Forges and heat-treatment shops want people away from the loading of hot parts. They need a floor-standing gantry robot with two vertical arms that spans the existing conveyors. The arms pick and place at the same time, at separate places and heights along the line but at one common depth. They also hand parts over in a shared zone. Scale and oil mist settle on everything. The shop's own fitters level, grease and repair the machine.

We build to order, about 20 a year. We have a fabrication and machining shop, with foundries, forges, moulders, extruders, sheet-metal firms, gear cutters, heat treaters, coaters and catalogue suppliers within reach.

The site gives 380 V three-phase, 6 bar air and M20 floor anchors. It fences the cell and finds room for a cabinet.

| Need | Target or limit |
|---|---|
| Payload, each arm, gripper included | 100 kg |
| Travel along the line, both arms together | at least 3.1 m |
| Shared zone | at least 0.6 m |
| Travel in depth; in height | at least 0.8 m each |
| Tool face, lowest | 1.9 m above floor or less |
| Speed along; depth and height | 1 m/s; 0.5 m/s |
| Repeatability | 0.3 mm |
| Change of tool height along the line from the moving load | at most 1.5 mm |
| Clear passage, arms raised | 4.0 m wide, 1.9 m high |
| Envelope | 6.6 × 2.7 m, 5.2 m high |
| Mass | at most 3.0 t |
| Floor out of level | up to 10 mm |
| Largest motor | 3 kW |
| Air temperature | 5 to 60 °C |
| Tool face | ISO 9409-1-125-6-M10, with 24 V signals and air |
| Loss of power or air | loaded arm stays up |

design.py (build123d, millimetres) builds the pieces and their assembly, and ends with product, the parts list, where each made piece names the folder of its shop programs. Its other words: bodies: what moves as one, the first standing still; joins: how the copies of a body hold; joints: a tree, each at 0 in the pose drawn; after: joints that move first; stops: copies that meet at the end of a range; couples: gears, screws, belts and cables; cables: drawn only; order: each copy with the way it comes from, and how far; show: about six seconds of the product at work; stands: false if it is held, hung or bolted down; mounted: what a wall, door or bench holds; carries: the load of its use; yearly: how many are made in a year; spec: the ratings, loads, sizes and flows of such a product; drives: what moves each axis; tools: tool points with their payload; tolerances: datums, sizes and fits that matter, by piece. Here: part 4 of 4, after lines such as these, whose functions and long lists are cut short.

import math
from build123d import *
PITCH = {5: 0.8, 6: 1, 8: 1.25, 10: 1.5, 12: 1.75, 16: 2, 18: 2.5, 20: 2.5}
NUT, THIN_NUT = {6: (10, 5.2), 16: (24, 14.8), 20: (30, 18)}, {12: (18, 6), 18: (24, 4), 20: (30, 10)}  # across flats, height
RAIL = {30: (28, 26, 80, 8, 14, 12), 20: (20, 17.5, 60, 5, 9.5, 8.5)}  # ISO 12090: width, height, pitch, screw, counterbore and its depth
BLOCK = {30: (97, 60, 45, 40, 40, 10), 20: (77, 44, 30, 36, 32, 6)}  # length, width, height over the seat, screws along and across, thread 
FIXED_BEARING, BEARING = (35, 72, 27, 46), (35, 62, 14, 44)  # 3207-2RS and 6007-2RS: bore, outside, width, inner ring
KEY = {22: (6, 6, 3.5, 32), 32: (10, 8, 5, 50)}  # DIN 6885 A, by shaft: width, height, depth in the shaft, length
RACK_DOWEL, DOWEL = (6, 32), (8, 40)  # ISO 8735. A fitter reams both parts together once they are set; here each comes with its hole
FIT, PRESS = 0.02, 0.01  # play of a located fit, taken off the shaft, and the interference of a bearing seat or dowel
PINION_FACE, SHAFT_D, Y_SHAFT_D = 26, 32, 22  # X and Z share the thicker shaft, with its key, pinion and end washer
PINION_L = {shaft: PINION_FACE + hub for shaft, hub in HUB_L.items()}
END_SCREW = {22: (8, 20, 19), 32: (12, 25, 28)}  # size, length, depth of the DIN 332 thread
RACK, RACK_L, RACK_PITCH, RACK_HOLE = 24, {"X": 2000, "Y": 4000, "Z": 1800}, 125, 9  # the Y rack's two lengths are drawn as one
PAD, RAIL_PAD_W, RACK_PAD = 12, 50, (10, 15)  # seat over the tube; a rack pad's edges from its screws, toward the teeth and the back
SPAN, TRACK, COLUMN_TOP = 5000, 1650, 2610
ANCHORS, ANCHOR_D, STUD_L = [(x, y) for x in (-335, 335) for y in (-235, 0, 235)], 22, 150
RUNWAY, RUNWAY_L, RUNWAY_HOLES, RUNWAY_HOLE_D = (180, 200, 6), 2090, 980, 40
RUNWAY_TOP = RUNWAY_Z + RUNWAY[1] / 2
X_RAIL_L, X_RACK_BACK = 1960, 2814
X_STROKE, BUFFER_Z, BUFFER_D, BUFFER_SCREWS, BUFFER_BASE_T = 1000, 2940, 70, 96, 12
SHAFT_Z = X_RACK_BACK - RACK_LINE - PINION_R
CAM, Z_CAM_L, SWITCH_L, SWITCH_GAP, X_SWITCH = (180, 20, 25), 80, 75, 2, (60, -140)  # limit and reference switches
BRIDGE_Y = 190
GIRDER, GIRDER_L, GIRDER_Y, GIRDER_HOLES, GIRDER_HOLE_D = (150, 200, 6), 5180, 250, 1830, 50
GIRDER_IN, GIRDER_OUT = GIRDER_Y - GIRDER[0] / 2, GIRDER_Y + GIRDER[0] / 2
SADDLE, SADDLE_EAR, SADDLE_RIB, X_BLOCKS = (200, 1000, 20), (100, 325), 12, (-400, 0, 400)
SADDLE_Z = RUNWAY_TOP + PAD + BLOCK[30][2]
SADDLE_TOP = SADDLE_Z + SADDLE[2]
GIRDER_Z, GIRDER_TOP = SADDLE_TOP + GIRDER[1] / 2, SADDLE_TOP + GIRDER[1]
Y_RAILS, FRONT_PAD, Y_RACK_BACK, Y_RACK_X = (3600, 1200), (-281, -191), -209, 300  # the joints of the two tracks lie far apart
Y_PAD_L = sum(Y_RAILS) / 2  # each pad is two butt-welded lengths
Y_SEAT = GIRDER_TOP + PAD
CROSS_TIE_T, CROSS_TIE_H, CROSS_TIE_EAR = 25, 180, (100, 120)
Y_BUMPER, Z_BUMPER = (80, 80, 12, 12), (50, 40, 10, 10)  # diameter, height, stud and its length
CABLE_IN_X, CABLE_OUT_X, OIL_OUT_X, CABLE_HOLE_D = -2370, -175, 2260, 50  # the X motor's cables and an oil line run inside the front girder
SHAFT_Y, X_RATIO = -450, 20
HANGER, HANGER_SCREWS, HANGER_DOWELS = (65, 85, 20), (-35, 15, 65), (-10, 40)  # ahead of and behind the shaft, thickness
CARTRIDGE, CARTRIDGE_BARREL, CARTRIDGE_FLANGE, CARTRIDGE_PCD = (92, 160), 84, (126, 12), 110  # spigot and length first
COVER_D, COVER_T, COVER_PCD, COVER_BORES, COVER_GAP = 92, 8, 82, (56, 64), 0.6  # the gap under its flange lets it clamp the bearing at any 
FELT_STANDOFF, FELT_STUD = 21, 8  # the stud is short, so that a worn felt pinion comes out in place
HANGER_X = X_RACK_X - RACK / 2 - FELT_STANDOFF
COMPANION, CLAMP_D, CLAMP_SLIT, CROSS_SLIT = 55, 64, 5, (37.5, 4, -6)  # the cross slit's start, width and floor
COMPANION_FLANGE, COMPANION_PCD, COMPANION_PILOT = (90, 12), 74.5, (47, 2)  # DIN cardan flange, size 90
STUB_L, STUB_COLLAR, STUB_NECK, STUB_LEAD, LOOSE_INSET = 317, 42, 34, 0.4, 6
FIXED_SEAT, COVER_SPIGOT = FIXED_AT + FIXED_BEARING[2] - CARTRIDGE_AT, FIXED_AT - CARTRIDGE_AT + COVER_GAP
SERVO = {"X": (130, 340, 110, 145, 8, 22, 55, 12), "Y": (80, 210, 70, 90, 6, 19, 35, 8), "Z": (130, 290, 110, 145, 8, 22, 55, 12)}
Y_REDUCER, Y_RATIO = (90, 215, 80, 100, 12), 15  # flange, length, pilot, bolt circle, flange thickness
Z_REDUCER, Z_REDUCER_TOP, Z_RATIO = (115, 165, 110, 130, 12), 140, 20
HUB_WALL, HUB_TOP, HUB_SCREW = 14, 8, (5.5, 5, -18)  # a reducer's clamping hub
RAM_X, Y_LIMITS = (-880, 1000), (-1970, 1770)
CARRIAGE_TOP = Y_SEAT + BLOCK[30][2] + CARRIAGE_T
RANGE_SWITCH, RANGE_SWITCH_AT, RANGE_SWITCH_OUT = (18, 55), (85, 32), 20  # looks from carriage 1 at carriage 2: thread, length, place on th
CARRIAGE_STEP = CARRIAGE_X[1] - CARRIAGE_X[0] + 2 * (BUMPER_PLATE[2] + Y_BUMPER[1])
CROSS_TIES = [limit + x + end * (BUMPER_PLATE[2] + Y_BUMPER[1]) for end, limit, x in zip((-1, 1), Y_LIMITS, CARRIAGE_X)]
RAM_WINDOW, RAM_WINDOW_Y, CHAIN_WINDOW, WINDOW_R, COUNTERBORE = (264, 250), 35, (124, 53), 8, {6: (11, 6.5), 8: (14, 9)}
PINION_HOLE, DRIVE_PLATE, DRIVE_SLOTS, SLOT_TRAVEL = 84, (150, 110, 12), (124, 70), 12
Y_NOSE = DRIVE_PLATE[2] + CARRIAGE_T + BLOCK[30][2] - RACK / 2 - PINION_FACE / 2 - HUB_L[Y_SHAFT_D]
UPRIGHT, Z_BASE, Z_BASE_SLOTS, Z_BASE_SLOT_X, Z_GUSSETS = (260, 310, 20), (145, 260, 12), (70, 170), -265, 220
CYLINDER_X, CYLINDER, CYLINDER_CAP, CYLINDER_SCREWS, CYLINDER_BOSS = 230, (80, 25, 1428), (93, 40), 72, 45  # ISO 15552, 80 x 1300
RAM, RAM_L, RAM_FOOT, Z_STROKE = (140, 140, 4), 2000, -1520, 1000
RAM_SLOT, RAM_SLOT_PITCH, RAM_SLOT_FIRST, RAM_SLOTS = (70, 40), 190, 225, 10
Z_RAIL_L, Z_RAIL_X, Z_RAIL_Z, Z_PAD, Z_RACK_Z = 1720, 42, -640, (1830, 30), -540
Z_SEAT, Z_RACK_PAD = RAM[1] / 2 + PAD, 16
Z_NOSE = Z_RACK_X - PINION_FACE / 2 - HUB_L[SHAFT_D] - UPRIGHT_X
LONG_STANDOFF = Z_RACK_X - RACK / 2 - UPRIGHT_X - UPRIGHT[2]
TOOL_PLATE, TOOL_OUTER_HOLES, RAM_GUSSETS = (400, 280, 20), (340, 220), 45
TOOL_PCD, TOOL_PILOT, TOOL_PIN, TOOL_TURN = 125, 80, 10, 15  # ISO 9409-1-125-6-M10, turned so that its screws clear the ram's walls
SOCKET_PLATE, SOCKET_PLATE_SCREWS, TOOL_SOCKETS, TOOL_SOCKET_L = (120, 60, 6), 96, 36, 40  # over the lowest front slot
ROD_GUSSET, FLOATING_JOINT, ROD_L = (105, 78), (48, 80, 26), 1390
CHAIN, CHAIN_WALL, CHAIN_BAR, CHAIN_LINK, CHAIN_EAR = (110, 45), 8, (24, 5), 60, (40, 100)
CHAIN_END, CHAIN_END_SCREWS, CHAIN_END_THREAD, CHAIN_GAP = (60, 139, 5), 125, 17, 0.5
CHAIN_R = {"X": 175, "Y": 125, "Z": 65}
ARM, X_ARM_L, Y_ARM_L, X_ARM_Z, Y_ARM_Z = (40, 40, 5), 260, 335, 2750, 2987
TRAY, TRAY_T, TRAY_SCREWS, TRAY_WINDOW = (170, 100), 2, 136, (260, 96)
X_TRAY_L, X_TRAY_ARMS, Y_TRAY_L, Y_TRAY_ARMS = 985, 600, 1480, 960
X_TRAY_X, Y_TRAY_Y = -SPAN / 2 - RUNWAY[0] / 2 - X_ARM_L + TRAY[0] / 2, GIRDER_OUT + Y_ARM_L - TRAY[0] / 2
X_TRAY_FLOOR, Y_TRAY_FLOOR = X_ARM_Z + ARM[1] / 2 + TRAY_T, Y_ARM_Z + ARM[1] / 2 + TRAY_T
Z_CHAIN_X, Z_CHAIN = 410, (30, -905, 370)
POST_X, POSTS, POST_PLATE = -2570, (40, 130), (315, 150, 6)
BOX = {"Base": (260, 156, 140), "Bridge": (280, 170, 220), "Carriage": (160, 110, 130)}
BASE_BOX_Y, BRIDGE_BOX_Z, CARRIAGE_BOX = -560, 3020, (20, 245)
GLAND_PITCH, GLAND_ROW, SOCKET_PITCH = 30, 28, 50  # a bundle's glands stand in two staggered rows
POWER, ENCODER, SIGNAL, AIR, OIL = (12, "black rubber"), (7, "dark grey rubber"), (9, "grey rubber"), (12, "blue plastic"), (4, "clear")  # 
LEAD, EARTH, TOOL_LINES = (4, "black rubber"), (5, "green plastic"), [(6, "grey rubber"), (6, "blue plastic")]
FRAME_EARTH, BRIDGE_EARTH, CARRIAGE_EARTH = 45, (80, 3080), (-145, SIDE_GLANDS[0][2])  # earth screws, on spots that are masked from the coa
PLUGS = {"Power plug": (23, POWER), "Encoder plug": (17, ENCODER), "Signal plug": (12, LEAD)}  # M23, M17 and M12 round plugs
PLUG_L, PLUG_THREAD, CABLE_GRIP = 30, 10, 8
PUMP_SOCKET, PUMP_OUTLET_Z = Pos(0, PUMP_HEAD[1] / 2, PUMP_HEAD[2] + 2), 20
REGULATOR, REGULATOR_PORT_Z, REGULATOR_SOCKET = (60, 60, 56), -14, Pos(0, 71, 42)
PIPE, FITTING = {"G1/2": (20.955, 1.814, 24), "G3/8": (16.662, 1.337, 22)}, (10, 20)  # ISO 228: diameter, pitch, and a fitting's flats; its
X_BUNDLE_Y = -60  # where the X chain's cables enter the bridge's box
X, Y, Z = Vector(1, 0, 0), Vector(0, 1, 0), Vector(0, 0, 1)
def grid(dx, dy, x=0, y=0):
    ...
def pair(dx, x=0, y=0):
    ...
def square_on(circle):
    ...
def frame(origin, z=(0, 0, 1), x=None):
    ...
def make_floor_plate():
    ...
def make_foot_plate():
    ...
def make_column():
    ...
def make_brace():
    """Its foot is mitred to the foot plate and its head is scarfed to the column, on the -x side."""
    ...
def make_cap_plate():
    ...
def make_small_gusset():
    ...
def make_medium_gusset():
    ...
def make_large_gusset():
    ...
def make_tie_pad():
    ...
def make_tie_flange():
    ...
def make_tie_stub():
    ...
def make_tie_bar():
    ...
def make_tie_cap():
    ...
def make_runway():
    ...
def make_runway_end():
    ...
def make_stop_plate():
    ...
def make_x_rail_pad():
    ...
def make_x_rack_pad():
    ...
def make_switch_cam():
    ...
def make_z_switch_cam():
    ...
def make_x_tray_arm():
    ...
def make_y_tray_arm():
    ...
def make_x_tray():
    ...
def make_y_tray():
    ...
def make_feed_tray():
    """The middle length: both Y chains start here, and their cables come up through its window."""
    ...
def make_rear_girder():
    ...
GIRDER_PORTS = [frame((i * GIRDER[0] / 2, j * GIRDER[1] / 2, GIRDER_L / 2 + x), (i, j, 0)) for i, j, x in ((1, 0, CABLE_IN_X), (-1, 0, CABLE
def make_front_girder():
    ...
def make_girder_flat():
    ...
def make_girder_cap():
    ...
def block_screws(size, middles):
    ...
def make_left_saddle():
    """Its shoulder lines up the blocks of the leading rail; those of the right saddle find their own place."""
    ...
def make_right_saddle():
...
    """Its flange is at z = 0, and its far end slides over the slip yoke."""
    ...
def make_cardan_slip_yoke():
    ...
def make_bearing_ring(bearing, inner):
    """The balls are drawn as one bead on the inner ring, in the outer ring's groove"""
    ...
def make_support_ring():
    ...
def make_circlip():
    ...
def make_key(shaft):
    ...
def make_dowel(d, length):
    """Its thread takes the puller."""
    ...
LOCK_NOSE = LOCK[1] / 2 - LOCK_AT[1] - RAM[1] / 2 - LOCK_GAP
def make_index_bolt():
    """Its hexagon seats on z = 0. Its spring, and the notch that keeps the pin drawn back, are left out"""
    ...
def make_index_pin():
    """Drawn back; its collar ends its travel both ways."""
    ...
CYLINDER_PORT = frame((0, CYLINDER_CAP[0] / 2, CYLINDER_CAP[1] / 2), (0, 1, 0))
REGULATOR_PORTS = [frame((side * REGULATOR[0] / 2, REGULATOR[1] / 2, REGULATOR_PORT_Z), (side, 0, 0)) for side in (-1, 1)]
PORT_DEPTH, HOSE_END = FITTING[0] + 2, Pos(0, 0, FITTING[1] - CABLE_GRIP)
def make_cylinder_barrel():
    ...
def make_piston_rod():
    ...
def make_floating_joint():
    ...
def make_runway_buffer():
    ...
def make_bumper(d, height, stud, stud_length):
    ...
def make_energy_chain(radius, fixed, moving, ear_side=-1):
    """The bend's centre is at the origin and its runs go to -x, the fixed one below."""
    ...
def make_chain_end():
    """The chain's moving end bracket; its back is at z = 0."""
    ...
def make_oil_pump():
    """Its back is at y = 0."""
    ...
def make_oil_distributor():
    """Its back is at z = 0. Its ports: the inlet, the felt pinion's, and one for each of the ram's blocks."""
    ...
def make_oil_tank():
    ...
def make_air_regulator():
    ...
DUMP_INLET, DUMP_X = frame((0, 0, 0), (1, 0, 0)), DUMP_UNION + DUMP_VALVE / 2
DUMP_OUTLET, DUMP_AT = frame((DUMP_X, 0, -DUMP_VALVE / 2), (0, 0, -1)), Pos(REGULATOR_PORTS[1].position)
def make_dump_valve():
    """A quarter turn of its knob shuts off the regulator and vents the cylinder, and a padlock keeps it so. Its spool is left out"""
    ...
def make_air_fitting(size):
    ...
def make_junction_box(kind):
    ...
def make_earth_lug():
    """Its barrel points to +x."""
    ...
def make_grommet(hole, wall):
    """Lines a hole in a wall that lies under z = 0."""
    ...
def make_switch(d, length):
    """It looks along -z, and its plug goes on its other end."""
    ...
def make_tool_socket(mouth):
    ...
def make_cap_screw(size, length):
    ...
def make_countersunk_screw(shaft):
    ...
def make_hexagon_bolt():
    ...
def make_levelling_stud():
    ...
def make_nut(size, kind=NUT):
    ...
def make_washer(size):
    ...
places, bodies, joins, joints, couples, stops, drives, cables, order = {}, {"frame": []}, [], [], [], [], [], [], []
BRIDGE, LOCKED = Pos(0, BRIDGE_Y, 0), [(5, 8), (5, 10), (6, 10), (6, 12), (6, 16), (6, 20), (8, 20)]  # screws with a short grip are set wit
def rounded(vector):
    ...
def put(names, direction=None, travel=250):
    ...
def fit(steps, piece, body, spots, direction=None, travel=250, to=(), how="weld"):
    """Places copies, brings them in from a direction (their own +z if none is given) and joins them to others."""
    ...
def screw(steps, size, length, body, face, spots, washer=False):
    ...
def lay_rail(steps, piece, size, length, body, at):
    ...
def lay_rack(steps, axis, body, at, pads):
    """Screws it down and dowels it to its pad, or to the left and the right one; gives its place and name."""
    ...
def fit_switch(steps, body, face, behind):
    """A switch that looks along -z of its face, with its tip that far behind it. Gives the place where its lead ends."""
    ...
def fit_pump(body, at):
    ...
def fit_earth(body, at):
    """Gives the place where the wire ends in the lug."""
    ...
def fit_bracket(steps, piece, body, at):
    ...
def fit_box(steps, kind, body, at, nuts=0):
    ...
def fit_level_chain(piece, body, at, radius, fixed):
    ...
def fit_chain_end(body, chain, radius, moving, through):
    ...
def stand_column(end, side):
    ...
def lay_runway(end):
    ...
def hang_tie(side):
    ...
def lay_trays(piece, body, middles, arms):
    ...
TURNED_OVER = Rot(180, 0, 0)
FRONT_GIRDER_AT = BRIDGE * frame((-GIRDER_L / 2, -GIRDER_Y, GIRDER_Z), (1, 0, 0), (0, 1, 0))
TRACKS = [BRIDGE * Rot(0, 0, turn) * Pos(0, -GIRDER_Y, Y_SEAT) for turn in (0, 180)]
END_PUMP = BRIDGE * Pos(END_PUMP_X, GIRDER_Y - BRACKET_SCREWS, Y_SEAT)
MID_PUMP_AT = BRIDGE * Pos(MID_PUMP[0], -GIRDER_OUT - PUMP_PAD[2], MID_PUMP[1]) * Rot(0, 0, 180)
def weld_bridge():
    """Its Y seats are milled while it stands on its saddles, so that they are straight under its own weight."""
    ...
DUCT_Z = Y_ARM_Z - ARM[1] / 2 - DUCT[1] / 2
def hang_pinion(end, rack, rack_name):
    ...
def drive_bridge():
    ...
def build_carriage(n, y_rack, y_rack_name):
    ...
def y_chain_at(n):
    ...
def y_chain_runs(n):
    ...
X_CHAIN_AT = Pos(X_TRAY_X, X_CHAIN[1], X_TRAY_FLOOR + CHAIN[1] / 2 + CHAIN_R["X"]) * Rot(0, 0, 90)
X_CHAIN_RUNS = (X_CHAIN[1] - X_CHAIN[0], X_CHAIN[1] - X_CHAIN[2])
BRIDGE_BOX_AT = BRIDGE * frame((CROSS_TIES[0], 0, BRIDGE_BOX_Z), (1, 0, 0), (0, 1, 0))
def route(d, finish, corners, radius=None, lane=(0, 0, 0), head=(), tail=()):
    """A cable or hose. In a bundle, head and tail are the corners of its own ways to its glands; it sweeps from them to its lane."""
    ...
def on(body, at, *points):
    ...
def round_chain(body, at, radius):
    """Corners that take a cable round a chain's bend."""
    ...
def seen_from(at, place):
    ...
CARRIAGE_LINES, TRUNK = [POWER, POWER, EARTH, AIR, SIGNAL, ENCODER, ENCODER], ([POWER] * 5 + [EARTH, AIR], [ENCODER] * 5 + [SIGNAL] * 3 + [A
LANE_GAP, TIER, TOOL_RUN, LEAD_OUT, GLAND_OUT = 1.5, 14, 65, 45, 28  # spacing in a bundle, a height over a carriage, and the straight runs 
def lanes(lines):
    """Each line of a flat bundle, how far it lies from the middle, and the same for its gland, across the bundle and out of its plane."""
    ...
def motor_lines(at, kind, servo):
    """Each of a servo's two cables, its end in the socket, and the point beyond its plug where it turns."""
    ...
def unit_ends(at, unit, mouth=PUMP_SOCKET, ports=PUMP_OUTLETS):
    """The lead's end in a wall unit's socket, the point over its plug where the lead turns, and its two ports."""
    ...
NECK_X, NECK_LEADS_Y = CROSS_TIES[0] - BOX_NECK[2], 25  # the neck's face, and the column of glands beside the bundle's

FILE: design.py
def wire_frame(x_servo, x_lead, end_pump):
    box_face, box_low, box_side = CROSS_TIES[0], BRIDGE_BOX_Z - BOX["Bridge"][1] / 2, BOX["Bridge"][0] / 2
    r, low, base = CHAIN_R["X"], X_TRAY_FLOOR + CHAIN[1] / 2, Vector(X_TRAY_X, BASE_BOX_Y + BOX["Base"][0] / 2, X_TRAY_FLOOR + BOX["Base"][2] / 2 - 4)
    path = on("frame", Location(), (X_TRAY_X, 0, low)) + round_chain("frame", X_CHAIN_AT, r) + on("frame", X_CHAIN_AT, (20 - X_CHAIN_RUNS[1], 0, r))
    path += on("bridge", BRIDGE, (X_TRAY_X, X_BUNDLE_Y, low + 2 * r), (X_TRAY_X + 85, X_BUNDLE_Y, low + 2 * r))
    for side, tier in zip((-1, 1), TRUNK):
        for line, across, wide, row_z in lanes(tier):
            start, end = base + Vector(wide, 0, side * GLAND_ROW + row_z), Vector(NECK_X, X_BUNDLE_Y + wide, BRIDGE_BOX_Z - side * GLAND_ROW + row_z)
            route(*line, path, [r, r, 0, 85], (across, 0, side * TIER / 2), on("frame", Location(), start, start + Y * GLAND_OUT), on("bridge", BRIDGE, end - X * GLAND_OUT, end))
    r, low, under, x = CHAIN_R["Y"], Y_TRAY_FLOOR + CHAIN[1] / 2, SADDLE_Z - 38, box_face + BOX["Bridge"][2] / 2
    for n, side in ((1, 1), (2, -1)):
        at, chain, tier = BRIDGE * Pos(RAM_X[n - 1], 0, CARRIAGE_TOP), y_chain_at(n), side * TIER / 2
        path = on("bridge", BRIDGE, (x, GIRDER_Y, under + tier), (x, GIRDER_OUT + 35, under + tier), (x, GIRDER_OUT + 135, DUCT_Z + tier), (x, Y_TRAY_Y, DUCT_Z + tier))
        path += on("bridge", BRIDGE, (-40, Y_TRAY_Y, DUCT_Z + tier), (-40, Y_TRAY_Y, low)) if n == 1 else on("bridge", BRIDGE, (10, Y_TRAY_Y, DUCT_Z + tier), (110, Y_TRAY_Y, low))
        path += round_chain("bridge", chain, r) + on("bridge", chain, (20 - y_chain_runs(n)[1], 0, r))
        path += on(f"carriage {n}", at, *[(CARRIAGE_BOX[0], y, low + 2 * r - CARRIAGE_TOP) for y in (Y_TRAY_Y, Y_TRAY_Y - 90)])
        for line, across, wide, stagger in lanes(CARRIAGE_LINES):
            start = Vector(x - side * wide, 40 + side * GLAND_ROW + stagger, box_low)
            end = Vector(CARRIAGE_BOX[0] + wide, CARRIAGE_BOX[1] + BOX["Carriage"][1] / 2, low + 2 * r - CARRIAGE_TOP + stagger)
            head = on("bridge", BRIDGE, start, (start.X, start.Y, under + tier), (start.X, box_side, under + tier))
            route(*line, path, [60, 60, 70, 40, 40, r, r, 0, 90], (-side * across, 0, 0), head, on(f"carriage {n}", at, end + Y * GLAND_OUT, end))
    enter, leave = CABLE_IN_X - 8, CABLE_OUT_X - 8
    for k, line, end, turn in motor_lines(BRIDGE, "X", x_servo):
        z = GIRDER_Z + (k - 0.5) * 26
        route(*line, on("bridge", BRIDGE, (enter, -box_side, z), (enter, -GIRDER_Y, z), (leave, -GIRDER_Y, z), (leave, turn.Y + 20 * k, z), (leave - k * TIER, turn.Y, turn.Z), end))
    end, over, _, outlet = unit_ends(BRIDGE, MID_PUMP_AT)
    enter, leave, inside = CABLE_IN_X + 15, CABLE_OUT_X + 15, TIER - GIRDER_Y
    route(*LEAD, on("bridge", BRIDGE, (enter, -box_side, GIRDER_Z), (enter, inside, GIRDER_Z), (leave, inside, GIRDER_Z), (leave, over.Y + 20, GIRDER_Z),
                    (over.X - 70, over.Y + 20, GIRDER_Z), over - X * 70, over, end), [28] + [14] * 5)
    felt_x, felt_y, felt_z = HANGER_X - FELT_STUD, SHAFT_Y + HANGER_FELT[0], SHAFT_Z + HANGER_FELT[1]
    leave, z = CABLE_OUT_X + 9, GIRDER_Z + 10
    route(*OIL, on("bridge", BRIDGE, outlet, outlet - X * 60, (outlet.X - 100, outlet.Y + 12, z), (leave, outlet.Y + 12, z), (leave, -GIRDER_Y, z), (OIL_OUT_X, -GIRDER_Y, z),
                   (OIL_OUT_X, -GIRDER_Y, SADDLE_Z - 10), (OIL_OUT_X, felt_y, felt_z), (felt_x, felt_y, felt_z)))
    end, y, z = seen_from(BRIDGE, x_lead), X_BUNDLE_Y - 66, BRIDGE_BOX_Z + 1.5 * GLAND_ROW
    route(*LEAD, on("bridge", BRIDGE, end, (end.X, end.Y, z), (NECK_X - LEAD_OUT, y, z), (NECK_X, y, z)))
    end, over, _, outlet = unit_ends(BRIDGE, end_pump)
    turn, beside, z = Vector(box_face + 15, outlet.Y, outlet.Z), GIRDER_IN - 12, SADDLE_TOP + OIL[0]
    route(*LEAD, on("bridge", BRIDGE, end, over, (over.X, NECK_LEADS_Y, over.Z), *[(x, NECK_LEADS_Y, BRIDGE_BOX_Z + GLAND_ROW) for x in (over.X, NECK_X)]))
    route(*OIL, on("bridge", BRIDGE, outlet, turn, (turn.X, beside, turn.Z), (turn.X, beside, z), (turn.X, -beside, z),
                   (-OIL_OUT_X, -beside, z), (-OIL_OUT_X, -beside, SADDLE_Z - 20), (-OIL_OUT_X, felt_y, felt_z), (-felt_x, felt_y, felt_z)))


def earth_frame():
    """The frame and the bridge each have a wire from their box, for ball guides are no earth path."""
    arm_y, box_end = -(X_TRAY_ARMS + X_TRAY_L) / 2, BASE_BOX_Y - BOX["Base"][0] / 2
    end = fit_earth("frame", Pos(-(SPAN + RUNWAY[0]) / 2 - FRAME_EARTH, arm_y, X_ARM_Z + ARM[1] / 2) * Rot(0, 0, 90)).position
    x, y, low, over = X_TRAY_X + 50, box_end - LEAD_OUT, X_TRAY_FLOOR + 55, X_TRAY_FLOOR + TRAY[1] + 15
    route(*EARTH, on("frame", Location(), (x, box_end, low), (x, y, low), (x, y, over), (end.X, y, over), (end.X, y, end.Z), end))
    end = seen_from(BRIDGE, fit_earth("bridge", BRIDGE * frame((CROSS_TIES[0] - CROSS_TIE_T, *BRIDGE_EARTH), (-1, 0, 0), (0, 0, -1))))
    x, z = NECK_X - LEAD_OUT, BRIDGE_BOX_Z - GLAND_ROW
    route(*EARTH, on("bridge", BRIDGE, (NECK_X, NECK_LEADS_Y, z), (x, NECK_LEADS_Y, z), (x, end.Y, z), end - Z * 40, end))

def lay_out():
    for end in (-1, 1):
        for side in (-1, 1):
            stand_column(end, side)
    x_racks = [lay_runway(end) for end in (-1, 1)]
    for side in (-1, 1):
        hang_tie(side)
    lay_trays("X tray", "frame", [Pos(X_TRAY_X, y, X_TRAY_FLOOR - TRAY_T) * Rot(0, 0, 90) for y, _ in pair(X_TRAY_L)], X_TRAY_ARMS)
    fit_box(order, "Base", "frame", Pos(X_TRAY_X, BASE_BOX_Y, X_TRAY_FLOOR) * Rot(0, 0, 90), TRAY_T)
    fit_level_chain("X chain", "frame", X_CHAIN_AT, CHAIN_R["X"], X_CHAIN_RUNS[0])

    order.append(put(weld_bridge(), Z, 700))
    screw(order, 8, 30, "bridge", BRIDGE * Pos(0, 0, SADDLE_TOP), block_screws(30, [(end * SPAN / 2, y) for end in (-1, 1) for y in X_BLOCKS]), washer=True)
    fit_chain_end("bridge", X_CHAIN_AT, CHAIN_R["X"], X_CHAIN_RUNS[1], POST_PLATE[2])
    for port in GIRDER_PORTS:
        fit(order, "Round grommet", "bridge", [FRONT_GIRDER_AT * port], travel=30)
    for end, rack in zip((-1, 1), x_racks):
        hang_pinion(end, *rack)
    x_servo = drive_bridge()
    for track in TRACKS:
        for piece, length, end in zip(("Y rail", "Short Y rail"), Y_RAILS, (-1, 1)):
            lay_rail(order, piece, 30, length, "bridge", track * Pos(end * (Y_PAD_L - length / 2), 0))
    y_rack = lay_rack(order, "Y", "bridge", BRIDGE * frame((Y_RACK_X, Y_RACK_BACK, Y_SEAT + RACK / 2), (0, 1, 0), (-1, 0, 0)), ["Left front pad-1", "Front pad-1"])
    for n in (1, 2):
        blocks = [BRIDGE * Pos(RAM_X[n - 1] + x, y, Y_SEAT) * Rot(0, 0, 180 * (y > 0)) for x, y in Y_BLOCK_SPOTS]
        fit(order, "Y guide block", f"carriage {n}", blocks, X, Y_PAD_L - RAM_X[n - 1] + 500)
    x_lead = fit_switch(order, "bridge", BRIDGE * Pos(-SPAN / 2 - X_SWITCH[0], X_SWITCH[1], SADDLE_TOP), SADDLE_TOP - RUNWAY_TOP - CAM[2] - SWITCH_GAP)
    fit_box(order, "Bridge", "bridge", BRIDGE_BOX_AT)
    for end, x in zip((-1, 1), CROSS_TIES):
        fit(order, "Y bumper", "bridge", [BRIDGE * frame((x, 0, BUMPER_Z), (-end, 0, 0))], travel=40)
    end_pump = fit_pump("bridge", fit_bracket(order, "Pump bracket", "bridge", END_PUMP))
    fit_pump("bridge", MID_PUMP_AT)
    for piece, middles in (("Y tray", (-Y_TRAY_L, Y_TRAY_L)), ("Feed tray", (0,))):
        lay_trays(piece, "bridge", [BRIDGE * Pos(x, Y_TRAY_Y, Y_TRAY_FLOOR - TRAY_T) for x in middles], Y_TRAY_ARMS)
    fit(order, "Window grommet", "bridge", [BRIDGE * Pos(0, Y_TRAY_Y, Y_TRAY_FLOOR)], travel=30)
    for n in (1, 2):
        fit_level_chain(f"Y{n} chain", "bridge", y_chain_at(n), CHAIN_R["Y"], y_chain_runs(n)[0])
    for n in (1, 2):
        build_carriage(n, *y_rack)
    wire_frame(x_servo, x_lead, end_pump)
    earth_frame()


def copies(name, piece):
    return [spot * piece for spot in places[name]]


lay_out()

if __name__ == "__main__":
    assembly = Compound(children=[
        *copies("Foot plate", make_foot_plate()),  # Foot plate
        *copies("Column", make_column()),  # Column
        *copies("Brace", make_brace()),  # Brace
        *copies("Small gusset", make_small_gusset()),  # Small gusset
        *copies("Medium gusset", make_medium_gusset()),  # Medium gusset
        *copies("Cap plate", make_cap_plate()),  # Cap plate
        *copies("Tie pad", make_tie_pad()),  # Tie pad
        *copies("Floor plate", make_floor_plate()),  # Floor plate
        *copies("Levelling stud", make_levelling_stud()),  # Levelling stud
        *copies("Runway", make_runway()),  # Runway
        *copies("Runway end", make_runway_end()),  # Runway end
        *copies("Large gusset", make_large_gusset()),  # Large gusset
        *copies("X rail pad", make_x_rail_pad()),  # X rail pad
        *copies("X rack pad", make_x_rack_pad()),  # X rack pad
        *copies("X tray arm", make_x_tray_arm()),  # X tray arm
        *copies("Switch cam", make_switch_cam()),  # Switch cam
        *copies("Z switch cam", make_z_switch_cam()),  # Z switch cam
        *copies("X rail", make_rail(30, X_RAIL_L)),  # X rail
        *copies("X rack", make_rack("X")),  # X rack
        *copies("Rack dowel", make_dowel(*RACK_DOWEL)),  # Rack dowel
        *copies("Dowel", make_dowel(*DOWEL)),  # Dowel
        *copies("X guide block", make_guide_block(30)),  # X guide block
        *copies("Stop plate", make_stop_plate()),  # Stop plate
        *copies("Runway buffer", make_runway_buffer()),  # Runway buffer
        *copies("Tie bar", make_tie_bar()),  # Tie bar
        *copies("Tie cap", make_tie_cap()),  # Tie cap
        *copies("Tie stub", make_tie_stub()),  # Tie stub
        *copies("Tie flange", make_tie_flange()),  # Tie flange
        *copies("X tray", make_x_tray()),  # X tray
        *copies("Base box", make_junction_box("Base")),  # Base box
        *copies("X chain", make_energy_chain(CHAIN_R["X"], *X_CHAIN_RUNS)),  # X chain
        *copies("Front girder", make_front_girder()),  # Front girder
        *copies("Left saddle", make_left_saddle()),  # Left saddle
        *copies("Right saddle", make_right_saddle()),  # Right saddle
        *copies("Rear girder", make_rear_girder()),  # Rear girder
        *copies("Cross tie", make_cross_tie()),  # Cross tie
        *copies("Girder cap", make_girder_cap()),  # Girder cap
        *copies("Striker", make_striker()),  # Striker
        *copies("Front pad", make_front_pad()),  # Front pad
        *copies("Left front pad", make_left_front_pad()),  # Left front pad
        *copies("Rear pad", make_rear_pad()),  # Rear pad
        *copies("Girder flat", make_girder_flat()),  # Girder flat
        *copies("Reducer mount", make_reducer_mount()),  # Reducer mount
        *copies("Pump pad", make_pump_pad()),  # Pump pad
        *copies("Y tray arm", make_y_tray_arm()),  # Y tray arm
        *copies("Cable duct", make_cable_duct()),  # Cable duct
        *copies("Chain post", make_chain_post()),  # Chain post
        *copies("Post plate", make_post_plate()),  # Post plate
        *copies("Chain end", make_chain_end()),  # Chain end
        *copies("Round grommet", make_grommet(Circle(CABLE_HOLE_D / 2), GIRDER[2])),  # Round grommet
        *copies("Stub shaft", make_stub_shaft()),  # Stub shaft
        *copies("Fixed bearing inner ring", make_bearing_ring(FIXED_BEARING, True)),  # Fixed bearing inner ring
        *copies("Fixed bearing outer ring", make_bearing_ring(FIXED_BEARING, False)),  # Fixed bearing outer ring
        *copies("Bearing inner ring", make_bearing_ring(BEARING, True)),  # Bearing inner ring
        *copies("Bearing outer ring", make_bearing_ring(BEARING, False)),  # Bearing outer ring
        *copies("Circlip", make_circlip()),  # Circlip
        *copies("Support ring", make_support_ring()),  # Support ring
        *copies("Bearing cartridge", make_bearing_cartridge()),  # Bearing cartridge
        *copies("Bearing cover", make_bearing_cover()),  # Bearing cover
        *copies("Hanger", make_hanger()),  # Hanger
        *copies("Key", make_key(SHAFT_D)),  # Key
        *copies("Pinion", make_pinion(SHAFT_D)),  # Pinion
        *copies("End washer", make_end_washer()),  # End washer
        *copies("Companion flange", make_companion_flange()),  # Companion flange
        *copies("Felt axle", make_felt_axle(FELT_STANDOFF)),  # Felt axle
        *copies("Felt pinion", make_felt_pinion()),  # Felt pinion
        *copies("Hanger shim", make_hanger_shim()),  # Hanger shim
        *copies("Cardan shaft", make_cardan_shaft()),  # Cardan shaft
        *copies("Cardan slip yoke", make_cardan_slip_yoke()),  # Cardan slip yoke
        *copies("X reducer", make_x_reducer()),  # X reducer
        *copies("X reducer input", make_reducer_input("X")),  # X reducer input
        *copies("X reducer output", make_x_reducer_output()),  # X reducer output
        *copies("X servo", make_servo("X")),  # X servo
        *copies("X servo rotor", make_servo_rotor("X")),  # X servo rotor
        *copies("Power plug", make_plug("Power plug")),  # Power plug
        *copies("Encoder plug", make_plug("Encoder plug")),  # Encoder plug
        *copies("Drive guard", make_drive_guard()),  # Drive guard
        *copies("Y rail", make_rail(30, Y_RAILS[0])),  # Y rail
        *copies("Short Y rail", make_rail(30, Y_RAILS[1])),  # Short Y rail
        *copies("Y rack", make_rack("Y")),  # Y rack
        *copies("Y guide block", make_guide_block(30)),  # Y guide block
        *copies("Y bumper", make_bumper(*Y_BUMPER)),  # Y bumper
        *copies("Proximity switch", make_switch(12, SWITCH_L)),  # Proximity switch
        *copies("Range switch", make_switch(*RANGE_SWITCH)),  # Range switch
        *copies("Switch nut", make_nut(RANGE_SWITCH[0], THIN_NUT)),  # Switch nut
        *copies("Bridge box", make_junction_box("Bridge")),  # Bridge box
        *copies("Pump bracket", make_pump_bracket()),  # Pump bracket
        *copies("Oil pump", make_oil_pump()),  # Oil pump
        *copies("Oil tank", make_oil_tank()),  # Oil tank
        *copies("Signal plug", make_plug("Signal plug")),  # Signal plug
        *copies("Y tray", make_y_tray()),  # Y tray
        *copies("Feed tray", make_feed_tray()),  # Feed tray
        *copies("Window grommet", make_grommet(RectangleRounded(*TRAY_WINDOW, WINDOW_R), TRAY_T)),  # Window grommet
        *copies("Y1 chain", make_energy_chain(CHAIN_R["Y"], *y_chain_runs(1))),  # Y1 chain
        *copies("Y2 chain", make_energy_chain(CHAIN_R["Y"], *y_chain_runs(2))),  # Y2 chain
        *copies("Guide plate", make_guide_plate()),  # Guide plate
        *copies("Guide cheek", make_guide_cheek()),  # Guide cheek
        *copies("Guide flange", make_guide_flange()),  # Guide flange
        *copies("Z guide block", make_guide_block(20, piped=True)),  # Z guide block
        *copies("Oil distributor", make_oil_distributor()),  # Oil distributor
        *copies("Ram", make_ram()),  # Ram
        *copies("Tool plate", make_tool_plate()),  # Tool plate
        *copies("Head plate", make_head_plate()),  # Head plate
        *copies("Z rail pad", make_z_rail_pad()),  # Z rail pad
        *copies("Z rack pad", make_z_rack_pad()),  # Z rack pad
        *copies("Rod pad", make_rod_pad()),  # Rod pad
        *copies("Z rail", make_rail(20, Z_RAIL_L)),  # Z rail
        *copies("Z rack", make_rack("Z")),  # Z rack
        *copies("Slot grommet", make_grommet(SlotOverall(*RAM_SLOT), RAM[2])),  # Slot grommet
        *copies("Socket plate", make_socket_plate()),  # Socket plate
        *copies("Tool signal socket", make_tool_socket(14)),  # Tool signal socket
        *copies("Tool air socket", make_tool_socket(8)),  # Tool air socket
        *copies("Reducer base", make_reducer_base()),  # Reducer base
        *copies("Reducer upright", make_reducer_upright()),  # Reducer upright
        *copies("Reducer gusset", make_reducer_gusset()),  # Reducer gusset
        *copies("Z reducer", make_z_reducer()),  # Z reducer
        *copies("Z reducer input", make_reducer_input("Z")),  # Z reducer input
        *copies("Z reducer output", make_reducer_output(SHAFT_D, Z_NOSE, Z_REDUCER[1] + 15)),  # Z reducer output
        *copies("Long felt axle", make_felt_axle(LONG_STANDOFF)),  # Long felt axle
        *copies("Drive plate", make_drive_plate()),  # Drive plate
        *copies("Y reducer", make_y_reducer()),  # Y reducer
        *copies("Y reducer input", make_reducer_input("Y")),  # Y reducer input
        *copies("Y reducer output", make_reducer_output(Y_SHAFT_D, Y_NOSE, Y_REDUCER[1] / 2)),  # Y reducer output
        *copies("Y key", make_key(Y_SHAFT_D)),  # Y key
        *copies("Y pinion", make_pinion(Y_SHAFT_D)),  # Y pinion
        *copies("Y end washer", make_y_end_washer()),  # Y end washer
        *copies("Rod back", make_rod_back()),  # Rod back
        *copies("Rod shelf", make_rod_shelf()),  # Rod shelf
        *copies("Rod gusset", make_rod_gusset()),  # Rod gusset
        *copies("Floating joint", make_floating_joint()),  # Floating joint
        *copies("Cylinder barrel", make_cylinder_barrel()),  # Cylinder barrel
        *copies("Piston rod", make_piston_rod()),  # Piston rod
        *copies("Carriage plate", make_carriage_plate()),  # Carriage plate
        *copies("Z bumper", make_bumper(*Z_BUMPER)),  # Z bumper
        *copies("Bumper seat", make_bumper_seat()),  # Bumper seat
        *copies("Stop bar", make_stop_bar()),  # Stop bar
        *copies("Lock block", make_lock_block()),  # Lock block
        *copies("Index bolt", make_index_bolt()),  # Index bolt
        *copies("Index pin", make_index_pin()),  # Index pin
        *copies("Cylinder fitting", make_air_fitting("G3/8")),  # Cylinder fitting
        *copies("Bumper plate", make_bumper_plate()),  # Bumper plate
        *copies("Chain anchor", make_chain_anchor()),  # Chain anchor
        *copies("Z chain", make_energy_chain(CHAIN_R["Z"], Z_CHAIN[0] - Z_CHAIN[1], Z_CHAIN[2] - Z_CHAIN[1], 1)),  # Z chain
        *copies("Head arm", make_head_arm()),  # Head arm
        *copies("Y servo", make_servo("Y")),  # Y servo
        *copies("Y servo rotor", make_servo_rotor("Y")),  # Y servo rotor
        *copies("Z servo", make_servo("Z")),  # Z servo
        *copies("Z servo rotor", make_servo_rotor("Z")),  # Z servo rotor
        *copies("Air regulator", make_air_regulator()),  # Air regulator
        *copies("Dump valve", make_dump_valve()),  # Dump valve
        *copies("Regulator fitting", make_air_fitting("G1/2")),  # Regulator fitting
        *copies("Carriage box", make_junction_box("Carriage")),  # Carriage box
        *copies("Chain driver", make_chain_driver()),  # Chain driver
        *copies("Earth lug", make_earth_lug()),  # Earth lug
        *copies("Cap screw M10x30", make_cap_screw(10, 30)),  # Cap screw M10x30
        *copies("Cap screw M10x35", make_cap_screw(10, 35)),  # Cap screw M10x35
        *copies("Cap screw M10x40", make_cap_screw(10, 40)),  # Cap screw M10x40
        *copies("Cap screw M10x70", make_cap_screw(10, 70)),  # Cap screw M10x70
        *copies("Cap screw M10x80", make_cap_screw(10, 80)),  # Cap screw M10x80
        *copies("Cap screw M12x25", make_cap_screw(12, 25)),  # Cap screw M12x25
        *copies("Cap screw M16x40", make_cap_screw(16, 40)),  # Cap screw M16x40
        *copies("Cap screw M5x10, thread lock", make_cap_screw(5, 10)),  # Cap screw M5x10, thread lock
        *copies("Cap screw M5x16", make_cap_screw(5, 16)),  # Cap screw M5x16
        *copies("Cap screw M5x25", make_cap_screw(5, 25)),  # Cap screw M5x25
        *copies("Cap screw M5x35", make_cap_screw(5, 35)),  # Cap screw M5x35
        *copies("Cap screw M5x8, thread lock", make_cap_screw(5, 8)),  # Cap screw M5x8, thread lock
        *copies("Cap screw M6x10, thread lock", make_cap_screw(6, 10)),  # Cap screw M6x10, thread lock
        *copies("Cap screw M6x12, thread lock", make_cap_screw(6, 12)),  # Cap screw M6x12, thread lock
        *copies("Cap screw M6x16, thread lock", make_cap_screw(6, 16)),  # Cap screw M6x16, thread lock
        *copies("Cap screw M6x20, thread lock", make_cap_screw(6, 20)),  # Cap screw M6x20, thread lock
        *copies("Cap screw M6x25", make_cap_screw(6, 25)),  # Cap screw M6x25
        *copies("Cap screw M8x20, thread lock", make_cap_screw(8, 20)),  # Cap screw M8x20, thread lock
        *copies("Cap screw M8x25", make_cap_screw(8, 25)),  # Cap screw M8x25
        *copies("Cap screw M8x30", make_cap_screw(8, 30)),  # Cap screw M8x30
        *copies("Countersunk screw M12x25, thread lock", make_countersunk_screw(SHAFT_D)),  # Countersunk screw M12x25, thread lock
        *copies("Countersunk screw M8x20, thread lock", make_countersunk_screw(Y_SHAFT_D)),  # Countersunk screw M8x20, thread lock
        *copies("Earth screw M5x8", make_cap_screw(5, 8)),  # Earth screw M5x8
        *copies("Hexagon bolt M16x55", make_hexagon_bolt()),  # Hexagon bolt M16x55
        *copies("Nut M16", make_nut(16)),  # Nut M16
        *copies("Nut M20", make_nut(20)),  # Nut M20
        *copies("Nut M20x1.5, thread lock", make_nut(20)),  # Nut M20x1.5, thread lock
        *copies("Nut M6", make_nut(6)),  # Nut M6
        *copies("Thin nut M12x1", make_nut(12, THIN_NUT)),  # Thin nut M12x1
        *copies("Thin nut M20", make_nut(20, THIN_NUT)),  # Thin nut M20
        *copies("Thin nut M20x1.5", make_nut(20, THIN_NUT)),  # Thin nut M20x1.5
        *copies("Washer M10", make_washer(10)),  # Washer M10
        *copies("Washer M16", make_washer(16)),  # Washer M16
        *copies("Washer M20", make_washer(20)),  # Washer M20
        *copies("Washer M8", make_washer(8)),  # Washer M8
    ])

PAINT, POWDER_PAINT, BLACK, BRIGHT = "#c2bba6 paint", "#c2bba6 powder paint", "black paint", "blackened steel"
MADE = {
    ("mild steel S235", PAINT): [
        "Foot plate", "Column", "Brace", "Cap plate", "Small gusset", "Medium gusset", "Large gusset", "Tie pad", "Tie flange", "Tie stub", "Tie bar", "Tie cap",
        "Runway", "Runway end", "Stop plate", "X rail pad", "X rack pad", "Switch cam", "Z switch cam", "X tray arm", "Y tray arm", "Front girder", "Rear girder", "Girder cap",
        "Left saddle", "Right saddle", "Striker", "Cross tie", "Front pad", "Left front pad", "Rear pad", "Girder flat", "Cable duct", "Chain post", "Post plate", "Pump pad", "Reducer mount",
        "Ram", "Z rail pad", "Z rack pad", "Tool plate", "Head plate", "Rod pad"],
    ("steel DC01", POWDER_PAINT): ["X tray", "Y tray", "Feed tray", "Drive guard"],
    ("stainless steel 304", "stainless steel"): ["Hanger shim"],
    ("mild steel S235", "#2e2b29 paint"): ["Floor plate"],
    ("mild steel S235", BLACK): ["Guide plate", "Guide cheek", "Guide flange", "Reducer upright", "Reducer base", "Reducer gusset", "Rod back", "Rod shelf", "Rod gusset"],
    ("mild steel S235", POWDER_PAINT): ["Pump bracket", "Chain driver", "Chain anchor", "Head arm", "Socket plate"],
    ("mild steel S235", BRIGHT): ["Hanger", "Drive plate", "Stop bar", "Bumper plate", "Bumper seat", "Lock block"],
    ("steel C45", BRIGHT): ["Bearing cartridge", "Bearing cover", "Companion flange", "End washer", "Y end washer"],
    ("alloy steel 42CrMo4", BRIGHT): ["Stub shaft"],
    ("aluminium 6061-T6", "dark grey anodised aluminium"): ["Carriage plate"],
}


def thread(size, spots, face, depth, male=False, pitch=None):
    return [{"male": male, "d": size, "pitch": pitch or PITCH[size], "from": rounded((face * Pos(*spot)).position), "to": rounded((face * Pos(*spot, -depth)).position)} for spot in spots]


def bought(name, material, finish, grams, threads=()):
    return {"bought": name, "material": material, "finish": finish, "grams": grams, **({"threads": threads} if threads else {})}


def drive_pieces(kind, servo, servo_grams, reducer, reducer_grams, adapter, tip=(), flange=()):
    rotor_grams, servo = round(0.2 * servo_grams), f"AC servo motor 400 V {servo}, multi-turn absolute encoder, thermal protector"
    sockets = [one for mouth, (d, _) in zip(servo_sockets(kind), PLUGS.values()) for one in thread(d, MIDDLE, mouth, PLUG_THREAD + 2, True, 1)]
    return {
        f"{kind} servo": bought(servo, "aluminium", BLACK, servo_grams - rotor_grams, sockets),
        f"{kind} servo rotor": bought(servo, "steel", "steel", rotor_grams),
        f"{kind} reducer": bought(reducer, "aluminium", BLACK if kind == "X" else "aluminium", reducer_grams, thread(SERVO[kind][4], square_on(SERVO[kind][3]), adapter, 16) + list(flange)),
        f"{kind} reducer input": bought(reducer, "steel", "steel", 400, thread(6, MIDDLE, hub_screw_at(kind) * Pos(0, 0, -HUB_SCREW[1] - 1), 13)),
        f"{kind} reducer output": bought(reducer, "steel", "steel", 1000, tip),
    }


def tip_thread(shaft, nose):
    return thread(END_SCREW[shaft][0], MIDDLE, shaft_tip(shaft, nose), END_SCREW[shaft][2])


def pipe_threads(size, faces, depth=PORT_DEPTH, male=False):
    return [one for face in faces for one in thread(PIPE[size][0], MIDDLE, face, depth, male, PIPE[size][1])]


def guide_block(size, grams):
    return bought(f"ball guide block size {size}, HGH{size}CA, with end seals", "steel", "steel", grams, thread(RAIL[size][3], block_screws(size, [(0, 0)]), Pos(0, 0, BLOCK[size][2]), BLOCK[size][5]))


def energy_chain(radius, grams):
    return bought(f"energy chain 35 x 94, R{radius}, with dividers and fixed end bracket", "PA6-GF30", "black plastic", grams)


MIDDLE, UNDER = [(0, 0)], TURNED_OVER
CARDAN_NAME = "cardan shaft with sliding spline, DIN 90 flanges, 600 N m"
FIXED_NAME, LOOSE_NAME = "double-row angular contact ball bearing 3207-2RS, 35 x 72 x 27, C2", "ball bearing 6007-2RS, 35 x 62 x 14"
LOCK_NAME = "spring index bolt M20 x 1.5 with rest position, hardened pin 12 x 15"
CYLINDER_NAME, PUMP_NAME, FELT_NAME = "pneumatic cylinder ISO 15552, 80 bore x 1300, 3 bar, FKM seals", "electric oil pump 24 V 20 W with level switch", "felt oiling pinion on its fed axle"
BOUGHT = {
    **drive_pieces("X", "3 kW, 9.55 N m, 3000 rpm, 24 V brake 16 N m", 14000, "right-angle bevel planetary reducer 20:1 with two outputs, FKM seals", 15000, X_SERVO_AT),
    **drive_pieces("Y", "750 W, 2.39 N m, 3000 rpm, top speed 4500 rpm, high inertia, 24 V brake 2.5 N m", 3700, f"planetary reducer {Y_RATIO}:1, size 90, long output neck, 5 arcmin, FKM seals", 3800, Y_SERVO_AT,
                   tip_thread(Y_SHAFT_D, Y_NOSE), thread(6, square_on(Y_REDUCER[3]), UNDER, Y_REDUCER[4])),
    **drive_pieces("Z", "1.5 kW, 4.77 N m, 3000 rpm, 24 V brake 10 N m", 9500, "right-angle planetary reducer 20:1, size 115, long output neck, 5 arcmin, FKM seals", 10500, Z_SERVO_AT,
                   tip_thread(SHAFT_D, Z_NOSE), thread(8, square_on(Z_REDUCER[3]), UNDER, Z_REDUCER[4])),
    "X rail": bought(f"profile rail size 30, HGR30 x {X_RAIL_L}", "steel", "steel", 8800),
    **{name: bought(f"profile rail size 30, HGR30 x {length}, ground for a butt joint", "steel", "steel", round(4.46 * length)) for name, length in zip(("Y rail", "Short Y rail"), Y_RAILS)},
    "Z rail": bought(f"profile rail size 20, HGR20 x {Z_RAIL_L}", "steel", "steel", 3800),
    "X guide block": guide_block(30, 880), "Y guide block": guide_block(30, 880), "Z guide block": guide_block(20, 300),
    **{f"{axis} rack": bought(f"helical rack module 2, 24 x 24 x {length}{' in two butted lengths' * (axis == 'Y')}, hardened and ground, quality 6", "steel", "steel" if axis == "Z" else BRIGHT, 4 * length)
       for axis, length in RACK_L.items()},
    "Felt pinion": bought(FELT_NAME, "felt", "grey felt", 12),
    "Felt axle": bought(FELT_NAME, "steel", "zinc steel", 65, thread(8, MIDDLE, Pos(0, 0, RACK / 2 + FELT_STANDOFF + FELT_STUD), FELT_STUD, True)),
    "Long felt axle": bought(FELT_NAME, "steel", "zinc steel", 145, thread(8, MIDDLE, Pos(0, 0, RACK / 2 + LONG_STANDOFF + FELT_STUD), FELT_STUD, True)),
    "Cardan shaft": bought(CARDAN_NAME, "steel", "#e2571b paint", 9500), "Cardan slip yoke": bought(CARDAN_NAME, "steel", "#e2571b paint", 3500),
    "Fixed bearing inner ring": bought(FIXED_NAME, "steel", "steel", 150), "Fixed bearing outer ring": bought(FIXED_NAME, "steel", "steel", 290),
    "Bearing inner ring": bought(LOOSE_NAME, "steel", "steel", 50), "Bearing outer ring": bought(LOOSE_NAME, "steel", "steel", 110),
    "Support ring": bought("support washer DIN 988 S 35 x 45 x 2.5", "steel", "steel", 12),
    "Circlip": {**bought("circlip DIN 471 35 x 1.5", "spring steel", BRIGHT, 5), "flexible": True},
    **{name: bought(f"the rack maker's helical pinion, module 2, 30 teeth, bore {shaft} H6, case-hardened and ground, quality 6", "steel", BRIGHT, grams)
       for name, shaft, grams in (("Pinion", SHAFT_D, 830), ("Y pinion", Y_SHAFT_D, 690))},
    "Key": bought("parallel key DIN 6885 A 10 x 8 x 50", "steel", "steel", 30), "Y key": bought("parallel key DIN 6885 A 6 x 6 x 32", "steel", "steel", 9),
    **{name: bought("pull dowel ISO 8735 {} m6 x {}".format(*size), "steel", "steel", grams) for name, size, grams in (("Rack dowel", RACK_DOWEL, 7), ("Dowel", DOWEL, 15))},
    "Index bolt": bought(LOCK_NAME, "steel", BRIGHT, 110, thread(20, MIDDLE, Location(), LOCK_NOSE, True, 1.5)), "Index pin": bought(LOCK_NAME, "steel", "#c0281e plastic", 110),
    "Cylinder barrel": bought(CYLINDER_NAME, "aluminium", "aluminium", 7500, thread(10, grid(CYLINDER_SCREWS, CYLINDER_SCREWS), UNDER, 17) + pipe_threads("G3/8", [CYLINDER_PORT])),
    "Piston rod": bought(CYLINDER_NAME, "steel", "chrome", 5800, thread(20, MIDDLE, UNDER, 40, True, 1.5)),
    "Floating joint": bought("floating joint M20 x 1.5", "steel", BRIGHT, 700, thread(20, MIDDLE, Location(), 40, True, 1.5) + thread(20, MIDDLE, Pos(0, 0, FLOATING_JOINT[1]), FLOATING_JOINT[2] + 3, pitch=1.5)),
    "Runway buffer": bought("polyurethane buffer 70 x 65 on a steel base", "polyurethane", "#9c1c24 plastic", 1000, thread(10, pair(BUFFER_SCREWS), UNDER, BUFFER_BASE_T)),
    **{name: bought(kind + " {} x {} with M{} stud".format(*size), "polyurethane", "#9c1c24 plastic", grams, thread(size[2], MIDDLE, Location(), size[3], True))
       for name, kind, size, grams in (("Y bumper", "cellular polyurethane crane buffer, 400 J,", Y_BUMPER, 300), ("Z bumper", "polyurethane bumper, 100 J,", Z_BUMPER, 110))},
    "X chain": energy_chain(CHAIN_R["X"], 2300), "Y1 chain": energy_chain(CHAIN_R["Y"], 4400), "Y2 chain": energy_chain(CHAIN_R["Y"], 4900), "Z chain": energy_chain(CHAIN_R["Z"], 4200),
    "Chain end": bought("moving end bracket for energy chain 35 x 94", "PA6-GF30", "black plastic", 130, thread(6, [(0, side * CHAIN_END_SCREWS / 2) for side in (-1, 1)], Location(), CHAIN_END_THREAD)),
    "Oil pump": bought(PUMP_NAME, "aluminium", "dark grey paint", 1100, thread(12, MIDDLE, PUMP_SOCKET, PLUG_THREAD + 2, True, 1)),
    "Oil tank": bought(PUMP_NAME, "PC", "#d9b81c plastic", 550),
    "Oil distributor": bought("oil distributor with five metering valves, push-in ports for 4 mm", "aluminium", "aluminium", 220),
    "Dump valve": bought("lockable 3/2 dump valve G1/2 with union and silencer", "aluminium", "#c0281e paint", 400,
                         pipe_threads("G1/2", [DUMP_INLET], FITTING[0], True) + pipe_threads("G1/2", [DUMP_OUTLET])),
    "Air regulator": bought("filter and air regulator G1/2, 900 l/min relief, with check valve and 24 V pressure switch", "aluminium", "light grey paint", 900,
                            pipe_threads("G1/2", REGULATOR_PORTS) + thread(12, MIDDLE, REGULATOR_SOCKET, PLUG_THREAD + 2, True, 1)),
    **{name: bought(f"push-in fitting {size} for 12 mm hose, with captive seal", "brass", "nickel", 45, pipe_threads(size, [Location()], FITTING[0], True))
       for name, size in (("Regulator fitting", "G1/2"), ("Cylinder fitting", "G3/8"))},
    "Base box": bought("connector box IP54 with 13 keyed sockets, glands, earth stud and air coupling", "aluminium", "light grey paint", 3600),
    "Bridge box": bought("junction box IP54 with terminals, glands, earth stud and air bulkheads", "aluminium", "light grey paint", 4200),
    "Carriage box": bought("junction box IP54 with terminals, glands, earth stud and air bulkheads", "aluminium", "dark grey paint", 1400),
    "Power plug": bought("keyed plug M23 x 1, 8 poles, 630 V 30 A, with cord grip", "zinc", "nickel", 80, thread(23, MIDDLE, Location(), PLUG_THREAD, pitch=1)),
    "Encoder plug": bought("keyed plug M17 x 1, 12 poles, with cord grip", "zinc", "nickel", 40, thread(17, MIDDLE, Location(), PLUG_THREAD, pitch=1)),
    "Signal plug": bought("keyed plug M12 x 1, 5 poles, 4 A, with cord grip", "zinc", "nickel", 20, thread(12, MIDDLE, Location(), PLUG_THREAD, pitch=1)),
    "Earth lug": bought("toothed crimp ring lug M5 for the 6 mm2 earth wire", "copper", "nickel", 3),
    "Round grommet": bought("grommet for a 50 mm hole in a 6 mm wall", "rubber", "black rubber", 8),
    "Slot grommet": bought("edge trim for a 4 mm wall, cut to the slot", "rubber", "black rubber", 10),
    "Window grommet": bought("edge trim for a 2 mm wall, cut to the window", "rubber", "black rubber", 30),
    "Proximity switch": bought("inductive proximity switch M12 x 1, 24 V, 4 mm, for an M12 plug", "brass", "nickel", 30, thread(12, MIDDLE, UNDER, SWITCH_L, True, 1)),
    "Range switch": bought("photoelectric switch M18 x 1 with background suppression, 24 V, range 600 mm, for an M12 plug", "brass", "nickel", 50,
                           thread(18, MIDDLE, UNDER, RANGE_SWITCH[1] - PLUG_THREAD - 4, True, 1) + thread(12, MIDDLE, Pos(0, 0, RANGE_SWITCH[1]), PLUG_THREAD + 2, True, 1)),
    "Switch nut": bought("lock nut M18 x 1", "brass", "nickel", 8, thread(18, MIDDLE, UNDER, THIN_NUT[18][1], pitch=1)),
    "Tool signal socket": bought("keyed panel socket M20 x 1.5, 8 poles, 24 V 2 A", "brass", "nickel", 50, thread(20, MIDDLE, UNDER, SOCKET_PLATE[2] + 6, True, 1.5)),
    "Tool air socket": bought("bulkhead air coupling M20 x 1.5", "brass", "nickel", 60, thread(20, MIDDLE, UNDER, SOCKET_PLATE[2] + 6, True, 1.5)),
    "Levelling stud": {"bought": f"ROD M20x{STUD_L}", "finish": BRIGHT},
}
STANDARDS = {"Cap screw": "ISO4762", "Earth screw": "ISO4762", "Countersunk screw": "ISO10642", "Hexagon bolt": "ISO4017", "Nut": "ISO4032", "Thin nut": "ISO4035", "Washer": "ISO7089"}
FASTENERS = {name: {"bought": f"{STANDARDS[kind]} {size}", "finish": BRIGHT} for name in places for kind, _, size in [name.split(",")[0].rpartition(" ")] if kind in STANDARDS}


def bore_h7(d, z, **more):
    return {"at": [-d / 2, 0, z], "size": "H7", "ra": 1.6, **more}


def seat(at, band, ra=0.8):
    return {"at": at, "size": band, "ra": ra}


K6, G6, SLIP = [-0.008, 0.008], [-0.005, 0.011], [-0.015, 0.015]  # about the sizes as drawn, which hold PRESS or FIT
STUB_SEATS = [[0, d / 2, end - 10] for d, end in STUB_STEPS]

FITS = {
    "Stub shaft": ([[STUB_COLLAR / 2 - 1, 0, STUB_STEPS[1][1]], STUB_SEATS[1]],
                   [seat(STUB_SEATS[k], band) for k, band in ((0, K6), (1, K6), (3, K6), (5, G6))]
                   + [{"at": [SHAFT_D / 2 - KEY[SHAFT_D][2] / 2, side * KEY[SHAFT_D][0] / 2, PINION_L[SHAFT_D] / 2], "place": 0.025} for side in (-1, 1)]),
    "Bearing cartridge": ([[CARTRIDGE_PCD / 2, 0, HANGER[2]], [(CARTRIDGE[0] - FIT) / 2, 0, HANGER[2] / 2]],
                          [seat([(CARTRIDGE[0] - FIT) / 2, 0, HANGER[2] / 2], SLIP, 1.6), bore_h7(FIXED_BEARING[1], FIXED_SEAT / 2, position=0.04), bore_h7(BEARING[1], CARTRIDGE[1] - 15, position=0.04)]),
    "Bearing cover": ([[COVER_BORES[1] / 2 + 2, 0, -COVER_SPIGOT]], [seat([FIXED_BEARING[1] / 2 - 0.05, 0, -COVER_SPIGOT / 2], "h8", 1.6)]),
    "Hanger": ([[0, CARTRIDGE_PCD / 2, 0], [0, HANGER_TOP, HANGER[2] / 2]], [bore_h7(CARTRIDGE[0], HANGER[2] / 2, position=0.08)]),
    "Drive plate": ([[Y_REDUCER[3] / 2, 0, 0]], [bore_h7(Y_REDUCER[2], DRIVE_PLATE[2] / 2)]),
    "Reducer upright": ([[Z_REDUCER[3] / 2, 0, 0]], [bore_h7(Z_REDUCER[2], UPRIGHT[2] / 2)]),
    "Companion flange": ([[COMPANION_PCD / 2, 0, COMPANION]], [bore_h7(SHAFT_D, COMPANION / 2), seat([(COMPANION_PILOT[0] - FIT) / 2, 0, COMPANION + 1], SLIP, 1.6)]),
    "Tool plate": ([[TOOL_PLATE[0] / 4, 0, TOOL_PLATE[2]]], [bore_h7(TOOL_PILOT, TOOL_PLATE[2] / 2), {"at": [*TOOL_DOWEL[0], TOOL_PLATE[2] / 2], "d": TOOL_PIN, "size": "H7", "position": 0.05}]),
    **{name: ([[0, y, z]], [{"at": [0, y, z], "place": 0.02}, {"at": [0, wall, z + 2], "place": 0.02}]) for name, y, wall, z in (
        ("X rail pad", -10, RAIL[30][0] / 2, PAD), ("Rear pad", -10, RAIL[30][0] / 2, PAD), ("Z rail pad", -6, RAIL[20][0] / 2, PAD),
        ("Front pad", -GIRDER_Y - 10, FRONT_RIB[0], PAD), ("Left front pad", -GIRDER_Y - 10, FRONT_RIB[0], PAD))},
}
REAMED_TOGETHER = [["Hanger", "Left saddle"], ["Hanger", "Right saddle"], ["Guide flange", "Carriage plate"]]

PAYLOAD = 100  # kg on each ram, with its gripper
X_RANGE = [-X_STROKE / 2 - BRIDGE_Y, X_STROKE / 2 - BRIDGE_Y]
Y1_RANGE = [Y_LIMITS[0] - RAM_X[0], Y_LIMITS[1] - CARRIAGE_STEP - RAM_X[0]]
Y2_RANGE = [Y_LIMITS[0] + CARRIAGE_STEP - RAM_X[1], Y_LIMITS[1] - RAM_X[1]]

product = {
    "name": "Twin-ram gantry robot",
    "yearly": 20,
    "pieces": {**{name: {"folder": name.lower().replace(" ", "_"), "material": material, "finish": finish} for (material, finish), names in MADE.items() for name in names}, **BOUGHT, **FASTENERS},
    "bodies": bodies,
    "joins": joins,
    # The ranges run from buffer to buffer; the limit switches trip sooner. Y1 and Y2 share their rails: each has its whole range only with the other
    # at its far end. The controller keeps them apart, and the range switch stops both when their bumpers are twice Y's trip apart.
    "joints": [
        {"name": "X", "type": "slide", "on": "frame", "moves": "bridge", "at": [0, BRIDGE_Y, SADDLE_Z], "axis": [0, 1, 0], "range": X_RANGE},
        {"name": "Y1", "type": "slide", "on": "bridge", "moves": "carriage 1", "at": [RAM_X[0], BRIDGE_Y, Y_SEAT], "axis": [1, 0, 0], "range": Y1_RANGE, "after": {"Y2": Y2_RANGE[1]}},
        {"name": "Y2", "type": "slide", "on": "bridge", "moves": "carriage 2", "at": [RAM_X[1], BRIDGE_Y, Y_SEAT], "axis": [1, 0, 0], "range": Y2_RANGE, "after": {"Y1": Y1_RANGE[0]}},
        *[{"name": f"Z{n}", "type": "slide", "on": f"carriage {n}", "moves": f"ram {n}", "at": [RAM_X[n - 1], BRIDGE_Y + Z_SEAT, CARRIAGE_TOP], "axis": [0, 0, 1], "range": [0, Z_STROKE]} for n in (1, 2)],
        *joints,
    ],
    "couples": couples,
    "stops": [
        {"joint": "X", "at": X_RANGE[0], "between": ["Striker-1", "Runway buffer-1"]},
        {"joint": "X", "at": X_RANGE[1], "between": ["Striker-2", "Runway buffer-2"]},
        {"joint": "Y1", "at": Y1_RANGE[0], "between": ["Bumper plate-1", "Y bumper-1"]},
        {"joint": "Y1", "at": Y1_RANGE[1], "between": ["Y bumper-3", "Y bumper-4"]},
        {"joint": "Y2", "at": Y2_RANGE[0], "between": ["Y bumper-4", "Y bumper-3"]},
        {"joint": "Y2", "at": Y2_RANGE[1], "between": ["Bumper plate-4", "Y bumper-2"]},
        *stops,
    ],
    "drives": drives,
    "tools": [{"on": f"Tool plate-{n}", "at": [RAM_X[n - 1], BRIDGE_Y, CARRIAGE_TOP + RAM_FOOT - TOOL_PLATE[2]], "payload_kg": PAYLOAD} for n in (1, 2)],
    # The control cabinet stands apart: isolator, breakers, PLC, safety relay, contactors, five servo drives and the 24 V supply. Its cables plug into the base box.
    # 380 V three-phase, 25 A breaker: drive X (9 A, 18 A peak; 16 A breaker), drives Z1 and Z2 (4 A, 10 A peak; 10 A breakers) and drives Y1 and Y2 (2 A, 6 A peak;
    #   6 A breakers). Each reaches its motor by a shielded 4 x 1.5 + 2 x 0.75 cable (d 12), whose pair is the brake's, and whose earth core goes to the motor's case.
    # Earth, 6 mm2 (d 5): from box to box through the chains, and from each box to a lug and screw of its own on frame, bridge and carriage. The rams carry 24 V only.
    # 5 V, 0.3 A from each drive: its motor's encoder and thermal protector, by a shielded twisted cable (d 7).
    # 24 V, 20 A, fused by branch: five brakes (X and Z 0.9 A each, Y 0.5 A each, from the drives' brake outputs), four oil pumps (0.8 A each, PLC outputs), five limit switches, the range
    #   switch, four level and two pressure switches (PLC inputs) and two tool sockets (2 A each), by three 18-core cables (d 9), and leads (d 4 and 6) from the boxes.
    # The stop button and the gate switch open the safety relay: the drives ramp down, the brakes close and the contactors drop. The site fences the robot in.
    # On a mains loss or a trip, each drive's dynamic brake relay shorts its motor through resistors; what is left of a carriage's 180 J goes into its buffer.
    # Air, 6 bar (d 12): to each carriage's regulator, through its dump valve at 3 bar under the balancing piston (1.36 kN), and to the tool (d 6).
    # Oil (d 4): pumps to felt pinions and, through a distributor, to the rams' blocks. The X and Y blocks are greased from the outer side.
    "cables": cables,
    "order": order,
    "show": [
        {"move": {"Z1": 600, "Z2": 600}, "seconds": 1.2},
        {"move": {"X": -550, "Y1": -700, "Y2": -1000}, "seconds": 1.3},
        {"move": {"Z1": 100, "Z2": 100}, "seconds": 1},
        {"move": {"Z1": 600, "Z2": 600}, "seconds": 1},
        {"move": {"X": 100, "Y1": 700, "Y2": 250}, "seconds": 1.5},
        {"move": {"X": 0, "Y1": 0, "Y2": 0, "Z1": 0, "Z2": 0}, "seconds": 1.2},
    ],
    "carries": [{"on": [f"Tool plate-{n}"], "newtons": 10 * PAYLOAD} for n in (1, 2)],
    "tolerances": {**{name: {"general": "ISO 2768-mK", "datums": datums, "features": features} for name, (datums, features) in FITS.items()}, "together": REAMED_TOGETHER},
    "stands": False,
    "mounted": [f"Floor plate-{n}" for n in range(1, 5)],
    "spec": {"grams": 2400000, "volts": 380, "watts": 3000, "celsius": [5, 60], "mates": [[f"Tool plate-{n}", f"PCD {TOOL_PCD}"] for n in (1, 2)]},
}
